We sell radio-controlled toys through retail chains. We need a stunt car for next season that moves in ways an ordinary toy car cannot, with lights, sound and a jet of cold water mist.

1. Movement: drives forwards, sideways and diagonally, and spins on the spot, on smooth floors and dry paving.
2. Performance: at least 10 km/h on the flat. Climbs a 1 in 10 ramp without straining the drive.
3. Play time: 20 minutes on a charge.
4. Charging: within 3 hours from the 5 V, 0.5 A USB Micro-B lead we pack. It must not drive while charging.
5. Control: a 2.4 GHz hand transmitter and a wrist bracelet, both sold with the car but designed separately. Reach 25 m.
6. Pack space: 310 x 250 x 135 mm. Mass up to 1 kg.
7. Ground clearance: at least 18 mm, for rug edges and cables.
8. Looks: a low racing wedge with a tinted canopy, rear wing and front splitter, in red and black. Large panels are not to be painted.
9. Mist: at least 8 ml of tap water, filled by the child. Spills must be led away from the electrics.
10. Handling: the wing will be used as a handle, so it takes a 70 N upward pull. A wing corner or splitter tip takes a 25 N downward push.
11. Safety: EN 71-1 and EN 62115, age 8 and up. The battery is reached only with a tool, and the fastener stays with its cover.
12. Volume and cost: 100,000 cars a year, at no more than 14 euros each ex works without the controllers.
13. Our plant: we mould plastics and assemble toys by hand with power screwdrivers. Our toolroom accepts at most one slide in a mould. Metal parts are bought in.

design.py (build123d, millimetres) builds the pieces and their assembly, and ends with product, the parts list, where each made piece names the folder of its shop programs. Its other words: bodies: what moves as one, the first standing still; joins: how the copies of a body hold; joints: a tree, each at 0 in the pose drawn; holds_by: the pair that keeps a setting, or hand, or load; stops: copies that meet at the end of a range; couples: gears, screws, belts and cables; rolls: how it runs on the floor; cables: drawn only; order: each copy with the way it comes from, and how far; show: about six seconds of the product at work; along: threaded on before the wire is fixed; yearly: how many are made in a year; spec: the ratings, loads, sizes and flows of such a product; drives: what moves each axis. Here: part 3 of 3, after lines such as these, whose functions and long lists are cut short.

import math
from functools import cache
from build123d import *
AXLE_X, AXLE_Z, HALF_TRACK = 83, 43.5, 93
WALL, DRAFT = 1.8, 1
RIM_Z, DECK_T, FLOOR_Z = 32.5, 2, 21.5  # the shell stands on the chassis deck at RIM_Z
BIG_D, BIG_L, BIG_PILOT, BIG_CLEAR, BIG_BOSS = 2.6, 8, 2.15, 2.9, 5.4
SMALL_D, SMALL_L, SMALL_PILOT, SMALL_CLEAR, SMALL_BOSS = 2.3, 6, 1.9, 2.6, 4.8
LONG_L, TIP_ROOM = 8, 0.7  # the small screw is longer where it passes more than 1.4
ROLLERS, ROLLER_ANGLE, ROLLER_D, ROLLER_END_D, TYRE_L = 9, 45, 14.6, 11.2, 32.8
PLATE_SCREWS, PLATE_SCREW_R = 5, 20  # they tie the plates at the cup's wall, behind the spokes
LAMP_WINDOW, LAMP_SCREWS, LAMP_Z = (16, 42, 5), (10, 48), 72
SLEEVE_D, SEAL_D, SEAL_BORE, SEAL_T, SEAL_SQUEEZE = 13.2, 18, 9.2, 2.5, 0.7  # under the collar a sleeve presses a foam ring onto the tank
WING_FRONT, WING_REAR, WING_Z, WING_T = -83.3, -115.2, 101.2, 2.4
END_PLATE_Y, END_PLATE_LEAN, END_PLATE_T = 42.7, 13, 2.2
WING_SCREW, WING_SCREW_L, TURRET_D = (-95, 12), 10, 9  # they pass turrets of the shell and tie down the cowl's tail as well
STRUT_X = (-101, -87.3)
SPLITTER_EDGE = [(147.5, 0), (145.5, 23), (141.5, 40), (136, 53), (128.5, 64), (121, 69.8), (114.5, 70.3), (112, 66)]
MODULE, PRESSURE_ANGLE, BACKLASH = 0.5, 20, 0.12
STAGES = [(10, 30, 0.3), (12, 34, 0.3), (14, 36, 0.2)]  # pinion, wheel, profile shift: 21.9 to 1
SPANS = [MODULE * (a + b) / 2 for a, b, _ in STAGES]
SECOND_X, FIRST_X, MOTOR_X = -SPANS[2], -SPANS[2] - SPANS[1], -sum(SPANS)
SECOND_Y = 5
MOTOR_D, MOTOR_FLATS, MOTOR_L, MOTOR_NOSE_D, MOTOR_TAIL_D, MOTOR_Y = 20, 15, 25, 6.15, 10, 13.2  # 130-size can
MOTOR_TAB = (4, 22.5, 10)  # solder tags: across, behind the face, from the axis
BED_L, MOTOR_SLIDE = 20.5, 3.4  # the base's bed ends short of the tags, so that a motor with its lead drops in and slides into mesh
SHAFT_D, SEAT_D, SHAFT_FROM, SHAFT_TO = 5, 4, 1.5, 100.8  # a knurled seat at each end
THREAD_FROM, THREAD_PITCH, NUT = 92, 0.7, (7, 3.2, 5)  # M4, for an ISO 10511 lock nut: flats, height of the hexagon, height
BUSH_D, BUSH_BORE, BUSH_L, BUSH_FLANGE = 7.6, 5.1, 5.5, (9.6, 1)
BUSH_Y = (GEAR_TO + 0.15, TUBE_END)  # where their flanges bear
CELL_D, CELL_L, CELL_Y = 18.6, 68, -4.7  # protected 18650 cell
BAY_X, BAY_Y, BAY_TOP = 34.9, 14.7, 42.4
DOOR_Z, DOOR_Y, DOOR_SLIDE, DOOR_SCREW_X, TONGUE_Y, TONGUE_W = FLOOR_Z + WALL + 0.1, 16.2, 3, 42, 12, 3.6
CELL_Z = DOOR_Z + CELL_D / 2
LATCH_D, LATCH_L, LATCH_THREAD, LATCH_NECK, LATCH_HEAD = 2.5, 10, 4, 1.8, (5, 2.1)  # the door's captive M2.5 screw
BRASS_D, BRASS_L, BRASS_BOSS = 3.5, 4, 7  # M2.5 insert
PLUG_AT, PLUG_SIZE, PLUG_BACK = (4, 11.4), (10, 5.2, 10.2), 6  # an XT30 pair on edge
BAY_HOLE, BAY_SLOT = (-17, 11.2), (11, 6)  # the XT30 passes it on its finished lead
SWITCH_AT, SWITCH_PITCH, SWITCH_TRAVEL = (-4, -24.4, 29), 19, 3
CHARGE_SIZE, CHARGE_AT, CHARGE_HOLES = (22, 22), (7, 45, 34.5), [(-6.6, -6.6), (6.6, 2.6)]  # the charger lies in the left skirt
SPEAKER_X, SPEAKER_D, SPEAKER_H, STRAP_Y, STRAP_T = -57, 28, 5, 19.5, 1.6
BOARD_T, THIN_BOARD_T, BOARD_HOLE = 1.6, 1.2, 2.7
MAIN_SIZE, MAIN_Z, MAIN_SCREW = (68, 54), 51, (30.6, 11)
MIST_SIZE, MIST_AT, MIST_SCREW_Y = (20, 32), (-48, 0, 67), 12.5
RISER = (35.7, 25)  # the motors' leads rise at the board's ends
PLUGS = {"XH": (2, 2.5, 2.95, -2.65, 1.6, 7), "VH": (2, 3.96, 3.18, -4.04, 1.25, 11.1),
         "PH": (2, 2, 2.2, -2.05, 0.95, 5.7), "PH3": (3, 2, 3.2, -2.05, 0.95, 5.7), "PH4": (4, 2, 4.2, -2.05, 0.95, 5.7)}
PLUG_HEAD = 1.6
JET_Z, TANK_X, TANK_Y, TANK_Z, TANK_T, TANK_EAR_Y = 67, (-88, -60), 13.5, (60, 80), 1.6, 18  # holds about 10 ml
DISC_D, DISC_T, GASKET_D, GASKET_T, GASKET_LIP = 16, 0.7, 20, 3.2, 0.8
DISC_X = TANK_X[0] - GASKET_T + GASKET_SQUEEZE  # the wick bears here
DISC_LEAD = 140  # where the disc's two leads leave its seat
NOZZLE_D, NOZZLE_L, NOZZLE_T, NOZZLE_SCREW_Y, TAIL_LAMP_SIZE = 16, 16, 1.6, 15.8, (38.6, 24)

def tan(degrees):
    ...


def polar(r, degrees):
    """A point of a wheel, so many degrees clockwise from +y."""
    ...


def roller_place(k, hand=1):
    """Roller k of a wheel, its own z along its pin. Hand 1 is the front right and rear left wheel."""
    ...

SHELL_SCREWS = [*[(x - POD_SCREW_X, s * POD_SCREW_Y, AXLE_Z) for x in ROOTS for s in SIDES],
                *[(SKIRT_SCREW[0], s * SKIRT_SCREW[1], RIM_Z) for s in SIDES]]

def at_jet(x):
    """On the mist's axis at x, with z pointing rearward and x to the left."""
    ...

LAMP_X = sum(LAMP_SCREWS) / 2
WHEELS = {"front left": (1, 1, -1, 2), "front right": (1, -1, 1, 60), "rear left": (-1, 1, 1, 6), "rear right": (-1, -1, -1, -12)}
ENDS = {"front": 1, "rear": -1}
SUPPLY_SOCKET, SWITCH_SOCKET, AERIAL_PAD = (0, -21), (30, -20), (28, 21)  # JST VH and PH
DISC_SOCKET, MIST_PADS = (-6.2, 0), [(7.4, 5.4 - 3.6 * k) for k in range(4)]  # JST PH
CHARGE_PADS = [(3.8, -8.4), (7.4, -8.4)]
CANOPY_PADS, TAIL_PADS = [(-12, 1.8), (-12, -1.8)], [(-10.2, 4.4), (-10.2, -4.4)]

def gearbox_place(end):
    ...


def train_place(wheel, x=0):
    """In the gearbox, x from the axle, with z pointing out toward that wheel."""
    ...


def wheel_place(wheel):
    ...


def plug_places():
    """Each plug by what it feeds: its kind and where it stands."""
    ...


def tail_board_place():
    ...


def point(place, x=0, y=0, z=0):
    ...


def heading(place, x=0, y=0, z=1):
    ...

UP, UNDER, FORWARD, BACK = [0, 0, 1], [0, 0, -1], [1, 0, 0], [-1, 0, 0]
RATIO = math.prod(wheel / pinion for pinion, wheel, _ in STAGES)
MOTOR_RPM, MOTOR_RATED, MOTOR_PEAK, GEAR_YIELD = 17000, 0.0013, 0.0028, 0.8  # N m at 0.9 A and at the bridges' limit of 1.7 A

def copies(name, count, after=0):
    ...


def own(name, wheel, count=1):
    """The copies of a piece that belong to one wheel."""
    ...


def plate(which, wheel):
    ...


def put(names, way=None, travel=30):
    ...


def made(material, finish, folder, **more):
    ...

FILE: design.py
def wheel_steps(wheel):
    """Each roller is pinned and pressed into its socket in the inner plate; the outer plate then shuts the pins in, and is screwed from the same side."""
    hand, hub = WHEELS[wheel][2], wheel_place(wheel)
    out, groups, steps = heading(hub), [], [put(plate("Inner", wheel))]
    for k, (core, tyre, pin) in enumerate(zip(*(own(f"Roller {part}", wheel, ROLLERS) for part in ("core", "tyre", "pin")))):
        place, name = hub * roller_place(k, hand), f"{wheel} roller {k + 1}"
        # The tyre is injected round its core, not slid on
        groups.append({"group": name, "steps": [put(core), put(tyre, heading(place), 40), put(pin, heading(place), 45)]})
        steps.append({"put": [f"@{name}"], "path": [heading(hub, z=4.4), heading(place, 0, 25, 0)]})
    steps += [put(plate("Outer", wheel), out), put(own("Plate screw", wheel, PLATE_SCREWS), out)]
    return [*groups, {"group": f"{wheel} wheel", "steps": steps}]


def rolled_in(name, end, x, stage):
    """A pin with its two gears comes down beside the gears that they drive, and rolls on these into its seats."""
    box, (pinion, wheel, _), roll = gearbox_place(ENDS[end]), STAGES[stage], 7
    ahead, up = polar(MODULE * wheel / 2, 90 - roll / 2)
    turn = {"at": point(box, x + SPANS[stage] - ahead, 0, up), "axis": heading(box, 0, 1, 0), "angle": round(roll * (1 + wheel / pinion), 1)}
    return {"put": [name], "turn": turn, "path": [heading(box, -2, 0, 0.6), heading(box, z=30)]}


def gearbox_steps(end):
    """The base is loaded one piece at a time, from the axles to the motors."""
    n, sides, groups = list(ENDS).index(end), [f"{end} {side}" for side in ("left", "right")], []
    out, back = {w: heading(train_place(w)) for w in sides}, {w: heading(train_place(w), z=-1) for w in sides}
    for w in sides:
        inner_bush, outer_bush = own("Bush", w, 2)
        groups.append({"group": f"{w} motor", "steps": [put(own("Motor", w) + own("Motor shaft", w)), put(own("Pinion", w), back[w], 10)]})
        groups.append({"group": f"{w} shaft", "steps": [put(own("Axle shaft", w)), put(own("Output gear", w), back[w], 15), put(inner_bush, out[w], 95),
                                                         put(outer_bush, out[w], 40), put(own("Hex driver", w), out[w], 32)]})
    for gear, pin in zip(("First gear", "Second gear"), copies("Gear pin", 2, 2 * n)):
        groups.append({"group": f"{end} {gear.lower()}s", "steps": [put(pin), *[put(own(gear, w), out[w], 15) for w in sides]]})
    steps = [put(f"Gearbox base-{n + 1}"), *[put(f"@{w} shaft", UP) for w in sides],
             rolled_in(f"@{end} second gears", end, SECOND_X, 2), rolled_in(f"@{end} first gears", end, FIRST_X, 1),
             *[{"put": [f"@{w} motor"], "path": [heading(train_place(w), z=MOTOR_SLIDE), [0, 0, 30]]} for w in sides],
             put(f"Gearbox lid-{n + 1}", UP), put(copies("Gearbox screw", 4, 4 * n), UP)]
    return [*groups, {"group": f"{end} gearbox", "steps": steps}]


def lead(d, colour, *corners):
    """A wire from corner to corner of its way, each bend rounded to three and a half diameters."""
    points = [Vector(p) for p in corners]
    ways = [(b - a).normalized() for a, b in zip(points, points[1:])]
    through = [(points[0], ways[0])]
    for corner, a, b in zip(points[1:], ways, ways[1:]):
        r, half = 3.5 * d, a.get_angle(b) / 2
        middle = corner + (b - a).normalized() * r * (1 / math.cos(math.radians(half)) - 1)
        through += [(corner - a * r * tan(half), a), (middle, (a + b).normalized()), (corner + b * r * tan(half), b)]
    through.append((points[-1], ways[-1]))
    return {"d": d, "finish": f"{colour} plastic", "through": [["frame", [round(v, 3) for v in p], [round(v, 4) for v in way]] for p, way in through]}


def into(name, pin, rise):
    """The last two corners of a wire that comes down into a contact of a plug."""
    kind, place = plug_places()[name]
    pins, pitch, *_, height = PLUGS[kind]
    return [point(place, (pin - (pins - 1) / 2) * pitch, 0, height + PLUG_HEAD + z) for z in (rise, 0)]


def motor_leads(wheel):
    end, side = WHEELS[wheel][:2]
    for k, colour in ((1, "red"), (-1, "black")):
        x, y, low = end * (AXLE_X + MOTOR_X + k * MOTOR_TAB[0]), side * (RISER[1] - 0.7 * k), FLOOR_Z + 7
        tag, riser = (x, side * (MOTOR_Y + MOTOR_TAB[1]), AXLE_Z - MOTOR_TAB[2]), end * RISER[0]
        over = [(riser, y, MAIN_Z + 15.5)] if side < 0 else [(riser, y, MAIN_Z + 7.5 - 0.7 * k), (end * (RISER[0] - 6), 0, MAIN_Z + 11 - 0.7 * k)]
        yield lead(1.2, colour, tag, (x, y, low), (riser, y, low), *over, *into(wheel, (1 + k * end) // 2, 5.8 + 0.6 * k))


def supply_leads():
    """Three finished leads plug into the main board: the battery socket's, the switch's and the charger's."""
    (x, y), (sx, sy, sz), roof = PLUG_AT, SWITCH_AT, BAY_TOP + WALL
    for pin, (k, colour) in enumerate(((1, "red"), (-1, "black"))):
        z, hole, over = DOOR_Z + PLUG_SIZE[2] / 2 + 2.5 * k, (BAY_HOLE[0] - 2.5 + k, BAY_HOLE[1]), roof + 2 - 0.85 * k
        yield lead(1.6, colour, (CELL_L / 2 - 2, CELL_Y + CELL_D / 2 - 0.2, CELL_Z - 1 + k), (25, y, z), (x + PLUG_BACK, y, z))
        yield lead(1.6, colour, (x - PLUG_SIZE[0], y, z), (*hole, z), (*hole, over), (4 - k, BAY_HOLE[1], over), (16 - 2 * k, -30.5, over),
                   (15.5 - 1.5 * k, -25.5, MAIN_Z + 21.8 - 1.2 * k), *into("supply", pin, 7.5 - 1.2 * k))
        px, py, pz = point(Pos(CHARGE_AT), *CHARGE_PADS[pin], THIN_BOARD_T)
        yield lead(0.9, colour, (px, py, pz), (px, py, pz + 7), (px, 29, MAIN_Z), (px, 28.6, MAIN_Z + 12.2), *into("charger", pin, 3.3))
    for pin, colour in enumerate(("orange", "black", "blue")):
        tag, rise = (sx + 4.5 * (1 - pin), sy), 23 + 1.2 * pin
        yield lead(0.9, colour, (*tag, sz + 10), (*tag, sz + 13.3), (10, sy + 1.2 * pin, sz + 13.3), (rise, -29.6, sz + 13.3),
                   (rise, -28.6, MAIN_Z + 12.2), *into("switch", pin, 3.3))


def small_leads():
    """Speaker, lamps, mist board, mist disc and aerial."""
    side, (ux, uz) = NOZZLE_SCREW_Y + 4.6, polar(1, DISC_LEAD)
    for pin, (k, colour) in enumerate(((1, "red"), (-1, "black"))):
        yield lead(0.9, colour, (SPEAKER_X + 10, k, FLOOR_Z + WALL + 2.8), (-39, k, 28), (-39, k, 57 + 0.6 * k), (-33, 16, 64 + 0.6 * k),
                   *into("speaker", pin, 5 + 0.6 * k))
        pad = (LAMP_X + CANOPY_PADS[pin][0], CANOPY_PADS[pin][1])
        loop = [(x + 0.7 * k, y, 76 + 0.6 * k) for x, y in ((-6, -12), (-26, -12), (-26, 6), (-6, 10))]  # slack to lift the body and unplug it
        yield lead(0.9, colour, (*pad, LAMP_Z - THIN_BOARD_T), (*pad, 64 + 0.6 * k), (8, -12, 65 + 0.6 * k), *loop,
                   *into("canopy lamps", pin, 9 + 0.6 * k))
        x, y, z = point(tail_board_place(), *TAIL_PADS[pin], THIN_BOARD_T + 0.4)
        yield lead(0.9, colour, (x, y, z), (x - 0.4, side, z), (-80, side, 69 + 0.6 * k), (-30, side + 2, 70 + 0.6 * k),
                   *into("tail lamps", pin, 8 + 0.6 * k))
        radial = lambda r: point(at_jet(DISC_X - DISC_T / 2), r * ux - 0.4 * k * uz, r * uz + 0.4 * k * ux)
        yield lead(0.6, colour, radial(DISC_D / 2), radial(13.5), (DISC_X - 0.2, side, 76 + 0.4 * k), (TANK_X[1], side - 1, 77 + 0.4 * k),
                   *into("disc", pin, 3.3 + 0.4 * k))
    for pin, colour in enumerate(("red", "yellow", "green", "black")):
        x, y, z = point(Pos(MIST_AT), *MIST_PADS[pin], THIN_BOARD_T)
        yield lead(0.9, colour, (x, y, z), (x, y, z + 6), (-30, 12 - pin, z + 7), *into("mist", pin, 13))
    yield lead(0.8, "white", (*AERIAL_PAD, MAIN_Z + BOARD_T), (*AERIAL_PAD, 72), (AERIAL_PAD[0], 13, 79))


# Rails, all:
#   3.7 V, 3.5 A on average in play and 4.6 A with every load at its rating; on a start, a reversal or a stall the controller holds it to 7.7 A:
#     the cell (10 A) with its protection, the XT30 (15 A), 22 AWG, a VH plug (10 A), a 5 A resettable fuse and a MOSFET that cuts everything.
#     The power switch works only that MOSFET's gate
#   3.7 V, 1 A, behind a resettable fuse of its own: mist board, lamps and sound
#   2.8 V, 30 mA from the regulator: controller and receiver alike; the motors stop when the signal is lost
#   4.2 V, 0.5 A, full in under 3 hours: the charger board; its return runs through the switch's off contact, so that it charges only when off
# Loads:
#   each motor, 0.9 A: a bridge of four 5 A MOSFETs with gates of their own and 20 us of dead time, a shunt, an XH plug and a pair of 26 AWG.
#     The controller ramps each change of speed, with 1.5 s from rest to full speed, cuts the pulse width at 1.7 A and stops a motor that draws over 1 A for 2 s;
#     the motor's PTC is a second guard. No brakes, encoders or fans
#   speaker, 0.3 A and 0.65 W at most: a bridge on the sound chip's two PWM outputs.  Canopy lamps 40 mA, tail lamps 33 mA: a low-side MOSFET each.
#     A PH plug and a pair of 28 AWG for each of the three
#   mist board, 0.5 A for at most 2 s in every 10: supply, the controller's 110 kHz, the sensed current and return in four wires; the disc hangs on it by a pair
#   the white wire is the quarter-wave aerial, and ends in the air
CABLES = [*supply_leads(), *[wire for wheel in WHEELS for wire in motor_leads(wheel)], *small_leads()]

MOTOR = "130-size brushed DC motor 3.7 V 3 W 17000 rpm, with knurled shaft, 100 nF capacitor and 1.1 A PTC"

# The transmitter, the bracelet and the USB lead are sold with the car and are left out
product = {
    "name": "Mecanum stunt car with mist jet",
    "yearly": 100000,
    "pieces": {
        "Chassis": made("ABS", "black plastic", "chassis"),
        "Shell": made("ABS", "#f0341f plastic", "shell"),
        "Cowl": made("ABS", "black plastic", "cowl"),
        "Wing": made("ABS", "black plastic", "wing"),
        "Canopy": made("PC", "#ffb4dc translucent plastic", "canopy", set=True),
        "Nose insert": made("ABS", "black plastic", "nose_insert"),
        "Splitter": made("PA6", "black plastic", "splitter"),  # nylon: a blade as thin as this yields to a knock in PP
        "Battery door": made("ABS", "black plastic", "battery_door"),
        **{f"{which} plate {hand}": made("ABS", "black plastic", f"{which}_plate_{hand}".lower()) for which in ("Outer", "Inner") for hand in "AB"},
        "Wheel cap": made("ABS", "#e0281e plastic", "wheel_cap", inside="black plastic"),  # moulded black, its ring and spokes sprayed red
        "Roller core": made("PP", "white plastic", "roller_core"),  # the tyre's TPE bonds to it
        "Roller tyre": made("TPE", "black rubber", "roller_tyre"),
        "Roller pin": made("cold-heading steel C10C", "nickel", "roller_pin"),
        "Gearbox base": made("ABS", "grey plastic", "gearbox_base"),
        "Gearbox lid": made("ABS", "grey plastic", "gearbox_lid"),
        "Pinion": made("acetal (POM)", "white plastic", "pinion"),
        "First gear": made("PA6", "#e8dcb0 plastic", "first_gear"),
        "Second gear": made("acetal (POM)", "white plastic", "second_gear"),
        "Output gear": made("PA6", "#e8dcb0 plastic", "output_gear"),
        "Gear pin": made("cold-heading steel C10C", "nickel", "gear_pin"),
        "Axle shaft": made("steel C45", "blackened steel", "axle_shaft",
                           threads=[{"male": True, "d": SEAT_D, "pitch": THREAD_PITCH, "from": [0, 0, THREAD_FROM], "to": [0, 0, SHAFT_TO]}]),
        "Bush": made("acetal (POM)", "black plastic", "bush"),
        "Hex driver": made("PA6", "black plastic", "hex_driver"),

        "Speaker strap": made("ABS", "black plastic", "speaker_strap"),
        "Tank": made("ABS", "white plastic", "tank"),
        "Tank lid": made("ABS", "white plastic", "tank_lid", set=True),
        "Gasket": made("silicone", "white rubber", "gasket"),
        "Nozzle": made("PC", "#f5a0c0 clear plastic", "nozzle"),
        "Filler plug": made("silicone", "black rubber", "filler_plug"),
        "Wick spring": made("stainless steel 304", "stainless steel", "wick_spring"),
        **{name: made("FR4", "green plastic", name.lower().replace(" ", "_"))
           for name in ("Main board", "Mist board", "Charger board", "Canopy lamp board", "Tail lamp board")},
        "Motor": {"bought": MOTOR, "finish": "zinc steel",
                  "material": "steel", "grams": 16},
        "Motor shaft": {"bought": MOTOR, "finish": "steel",
                        "material": "steel", "grams": 0.9},
        "Cell": {"bought": "lithium-ion battery pack 3.7 V 1200 mAh 10 A, one 18650 cell with a thermistor on its protection circuit",
                 "finish": "blue plastic",
                 "material": "PVC", "grams": 42},
        "Battery plug": {"bought": "XT30 plug, female, 2 pins", "finish": "yellow plastic", "material": "PA6", "grams": 0.9},
        "Battery socket": {"bought": "XT30 plug, male, 2 pins", "finish": "yellow plastic", "material": "PA6", "grams": 0.9},
        "Neck seal": {"bought": f"closed-cell foam ring {SEAL_D} x {SEAL_BORE} x {SEAL_T}", "finish": "black foam", "material": "foam", "grams": 0.04},
        "Speaker pad": {"bought": "foam pad 14 x 3", "finish": "black foam", "material": "foam", "grams": 0.03},
        **{name: {"bought": f"JST {kind} plug, {pins} pins", "finish": "white plastic", "material": "PA6", "grams": grams}
           for name, kind, pins, grams in (("Supply plug", "VH", 2, 0.7), ("Motor plug", "XH", 2, 0.3), ("Small plug", "PH", 2, 0.1),
                                           ("Switch plug", "PH", 3, 0.15), ("Mist plug", "PH", 4, 0.2))},
        "Switch": {"bought": "slide switch 6 A with ears at 19 mm", "finish": "zinc steel", "material": "steel", "grams": 2},
        "Switch slider": {"bought": "slide switch 6 A with ears at 19 mm", "finish": "black plastic", "material": "PA6", "grams": 0.3},
        "Speaker": {"bought": "speaker 28 mm, 8 ohm 1 W", "finish": "zinc steel", "material": "steel", "grams": 5},
        "Mist disc": {"bought": "perforated piezo atomiser disc 16 mm, 110 kHz 1.5 W", "finish": "stainless steel",
                      "material": "stainless steel", "grams": 0.6},
        "Wick": {"bought": "fibre wick 8 x 20", "finish": "white felt", "material": "felt", "grams": 0.3},
        **{f"{use} screw": {"bought": f"TAPPING {BIG_D}x{BIG_L}"}
           for use in ("Plate", "Gearbox", "Mount", "Nozzle", "Tank", "Shell", "Cowl", "Splitter")},
        "Wing screw": {"bought": f"TAPPING {BIG_D}x{WING_SCREW_L}"},
        "Wheel nut": {"bought": f"ISO10511 M{SEAT_D}", "finish": "blackened steel"},
        "Door insert": {"bought": f"INSERT M{LATCH_D}x{BRASS_L}"},
        "Door screw": {"bought": f"captive pan head screw M{LATCH_D} x {LATCH_L}, necked", "finish": "zinc steel", "material": "steel", "grams": 0.5,
                       "threads": [{"male": True, "d": LATCH_D, "pitch": 0.45, "from": [0, 0, LATCH_THREAD - LATCH_L], "to": [0, 0, -LATCH_L]}]},
        **{f"{use} screw": {"bought": f"TAPPING {SMALL_D}x{SMALL_L}"} for use in ("Mist board", "Charger", "Lamp", "Switch", "Insert")},
        **{f"{use} screw": {"bought": f"TAPPING {SMALL_D}x{LONG_L}"} for use in ("Main board", "Strap")},
    },
    "bodies": {
        "frame": ["Chassis-1"],
        "switch slider": ["Switch slider-1"],
        **{f"{w} wheel": [plate("Outer", w), plate("Inner", w), *own("Roller pin", w, ROLLERS), *own("Plate screw", w, PLATE_SCREWS),
                          *[own(name, w)[0] for name in ("Wheel cap", "Wheel nut", "Hex driver", "Axle shaft", "Output gear")]] for w in WHEELS},
        **{f"{w} second gear": own("Second gear", w) for w in WHEELS},
        **{f"{w} first gear": own("First gear", w) for w in WHEELS},
        **{f"{w} rotor": own("Motor shaft", w) + own("Pinion", w) for w in WHEELS},
        **{f"{w} roller {k + 1}": [own("Roller core", w, ROLLERS)[k], own("Roller tyre", w, ROLLERS)[k]] for w in WHEELS for k in range(ROLLERS)},
    },
    "joins": [
        *[[tyre, core, "overmould"] for tyre, core in zip(copies("Roller tyre", 4 * ROLLERS), copies("Roller core", 4 * ROLLERS))],
        *[[*own(a, w), *own(b, w), "press"] for w in WHEELS
          for a, b in (("Pinion", "Motor shaft"), ("Output gear", "Axle shaft"), ("Hex driver", "Axle shaft"))],
        *[[*own("Wheel cap", w), plate("Outer", w), "snap"] for w in WHEELS],
        ["Canopy-1", "Shell-1", "stake"],
        ["Speaker pad-1", "Speaker-1", "glue"],  # self-adhesive
        ["Tank lid-1", "Tank-1", "weld"],  # by ultrasound
        ["Door insert-1", "Chassis-1", "press"],  # hot
        ["Filler plug-1", "Tank lid-1", "press"],
    ],
    "joints": [
        *[{"name": f"{w} {part}", "type": "hinge", "on": "frame", "moves": f"{w} {part}", "at": point(train_place(w, x), z=z), "axis": [0, 1, 0]}
          for w in WHEELS for part, x, z in (("wheel", 0, BUSH_Y[1] - BUSH_L / 2), ("second gear", SECOND_X, SECOND_Y),
                                             ("first gear", FIRST_X, SECOND_Y), ("rotor", MOTOR_X, MOTOR_Y))],
        *[{"name": f"{w} roller {k + 1}", "type": "hinge", "on": f"{w} wheel", "moves": f"{w} roller {k + 1}", "at": point(place),
           "axis": heading(place)}
          for w in WHEELS for k in range(ROLLERS) for place in [wheel_place(w) * roller_place(k, WHEELS[w][2])]],
        {"name": "power", "type": "slide", "on": "frame", "moves": "switch slider", "at": list(SWITCH_AT), "axis": FORWARD,
         "range": [-SWITCH_TRAVEL, 0], "holds_by": ["Switch slider-1", "Switch-1"]},
    ],
    "stops": [{"joint": "power", "at": at, "between": ["Switch slider-1", "Switch-1"]} for at in (-SWITCH_TRAVEL, 0)],
    "couples": [{"follows": f"{w} {fast}", "drive": f"{w} {slow}", "ratio": -STAGES[stage][1] / STAGES[stage][0], "between": own(a, w) + own(b, w)}
                for w in WHEELS for stage, fast, slow, a, b in ((2, "second gear", "wheel", "Second gear", "Output gear"),
                                                                (1, "first gear", "second gear", "First gear", "Second gear"),
                                                                (0, "rotor", "first gear", "Pinion", "First gear"))],
    "drives": [{"joint": f"{w} wheel", "by": own("Motor", w) + own("Motor shaft", w), "rated": round(MOTOR_RATED * RATIO * GEAR_YIELD, 3),
                "peak": round(MOTOR_PEAK * RATIO * GEAR_YIELD, 3), "speed": round(MOTOR_RPM * 6 / RATIO), "brake": False} for w in WHEELS],
    "rolls": {"along": FORWARD, "wheels": [[f"{w} wheel", *own("Roller tyre", w, ROLLERS)] for w in WHEELS]},
    "cables": CABLES,
    "order": [
        *[step for end in ENDS for step in gearbox_steps(end)],
        *[step for w in WHEELS for step in wheel_steps(w)],
        {"group": "atomiser", "steps": [put("Mist disc-1"), put("Gasket-1", FORWARD, 8)]},  # stretched over the disc's edge
        {"group": "mist unit", "steps": [put("Tank-1"), put("Tank lid-1", UP), put("Wick spring-1", BACK, 35), put("Wick-1", BACK),
                                         put("@atomiser", BACK), put("Nozzle-1", BACK), put("Tail lamp board-1", BACK),
                                         put(copies("Nozzle screw", 2), BACK), put("Mist board-1", UP), put(copies("Mist board screw", 2), UP),
                                         put("Neck seal-1", UP, 15)]},
        {"group": "body", "steps": [put("Shell-1"), put("Canopy-1", UP), put("Nose insert-1", UNDER, 45), put(copies("Insert screw", 2), UNDER),
                                    put("Canopy lamp board-1", UNDER, 45), put(copies("Lamp screw", 2), UNDER, 45),
                                    put("Cowl-1", UP, 65), put(copies("Cowl screw", 2), UNDER, 60), put("Filler plug-1", UP, 10),
                                    put("Wing-1", UP), put(copies("Wing screw", 2), UNDER, 65)]},
        put("Chassis-1"), put("Door insert-1", UNDER, 15), put("Splitter-1", UNDER), put(copies("Splitter screw", 2), UNDER),
        {"put": ["Battery socket-1"], "path": [[0, 0, -2], [BAY_HOLE[0] - PLUG_AT[0] + PLUG_SIZE[0] / 2, 0, 0], [0, 0, 35]]},  # down through the slot
        put(["Switch-1", "Switch slider-1"], UP), put(copies("Switch screw", 2), UP),
        put("Charger board-1", UP), put(copies("Charger screw", 2), UP),
        put("Speaker-1", UP), put("Speaker pad-1", UP), put("Speaker strap-1", UP), put(copies("Strap screw", 2), UP),
        *[put(f"@{end} gearbox", UP, 40) for end in ENDS], put(copies("Mount screw", 4), UP),
        put("Main board-1", UP), put(copies("Main board screw", 4), UP),
        put("@mist unit", UP), put(copies("Tank screw", 2), UP),
        put(["Supply plug-1", *copies("Motor plug", 4), *copies("Small plug", 5), "Switch plug-1", "Mist plug-1"], UP, 15),
        put("@body", UP, 70), put(copies("Shell screw", len(SHELL_SCREWS)), UNDER),
        *[put(name, heading(wheel_place(w))) for w in WHEELS for name in (f"@{w} wheel", own("Wheel nut", w), own("Wheel cap", w))],
        put("Cell-1", UNDER), {"put": ["Battery plug-1"], "path": [[PLUG_BACK, 0, 0], [0, 0, -15]]},
        {"put": ["Battery door-1"], "path": [[DOOR_SLIDE, 0, 0], [0, 0, -15]]}, put("Door screw-1", UNDER),
    ],
    "show": [
        {"light": True, "seconds": 0.4},
        {"move": {"roll": 400}, "seconds": 2},
        {"move": {"roll": -200, **{f"{w} roller {k + 1}": 720 * WHEELS[w][2] for w in WHEELS for k in range(ROLLERS)}}, "seconds": 2.4},
        {"move": {"roll": 0}, "seconds": 1},
        {"move": {"power": -SWITCH_TRAVEL}, "seconds": 0.4},
    ],
    "spec": {"size": [287, 222, 118], "grams": 875, "volts": 3.7, "watts": 13, "run_hours": 0.33,
             "loads": [{"on": "Splitter-1", "newtons": 25, "way": UNDER, "at": [*SPLITTER_EDGE[-3], RIM_Z + 1]},
                       {"on": "Wing-1", "newtons": 25, "way": UNDER, "at": [STRUT_X[0], END_PLATE_Y - 4, WING_Z]},
                       {"on": "Wing-1", "newtons": 70, "way": UP, "at": [STRUT_X[0], 0, WING_Z]}]},
}
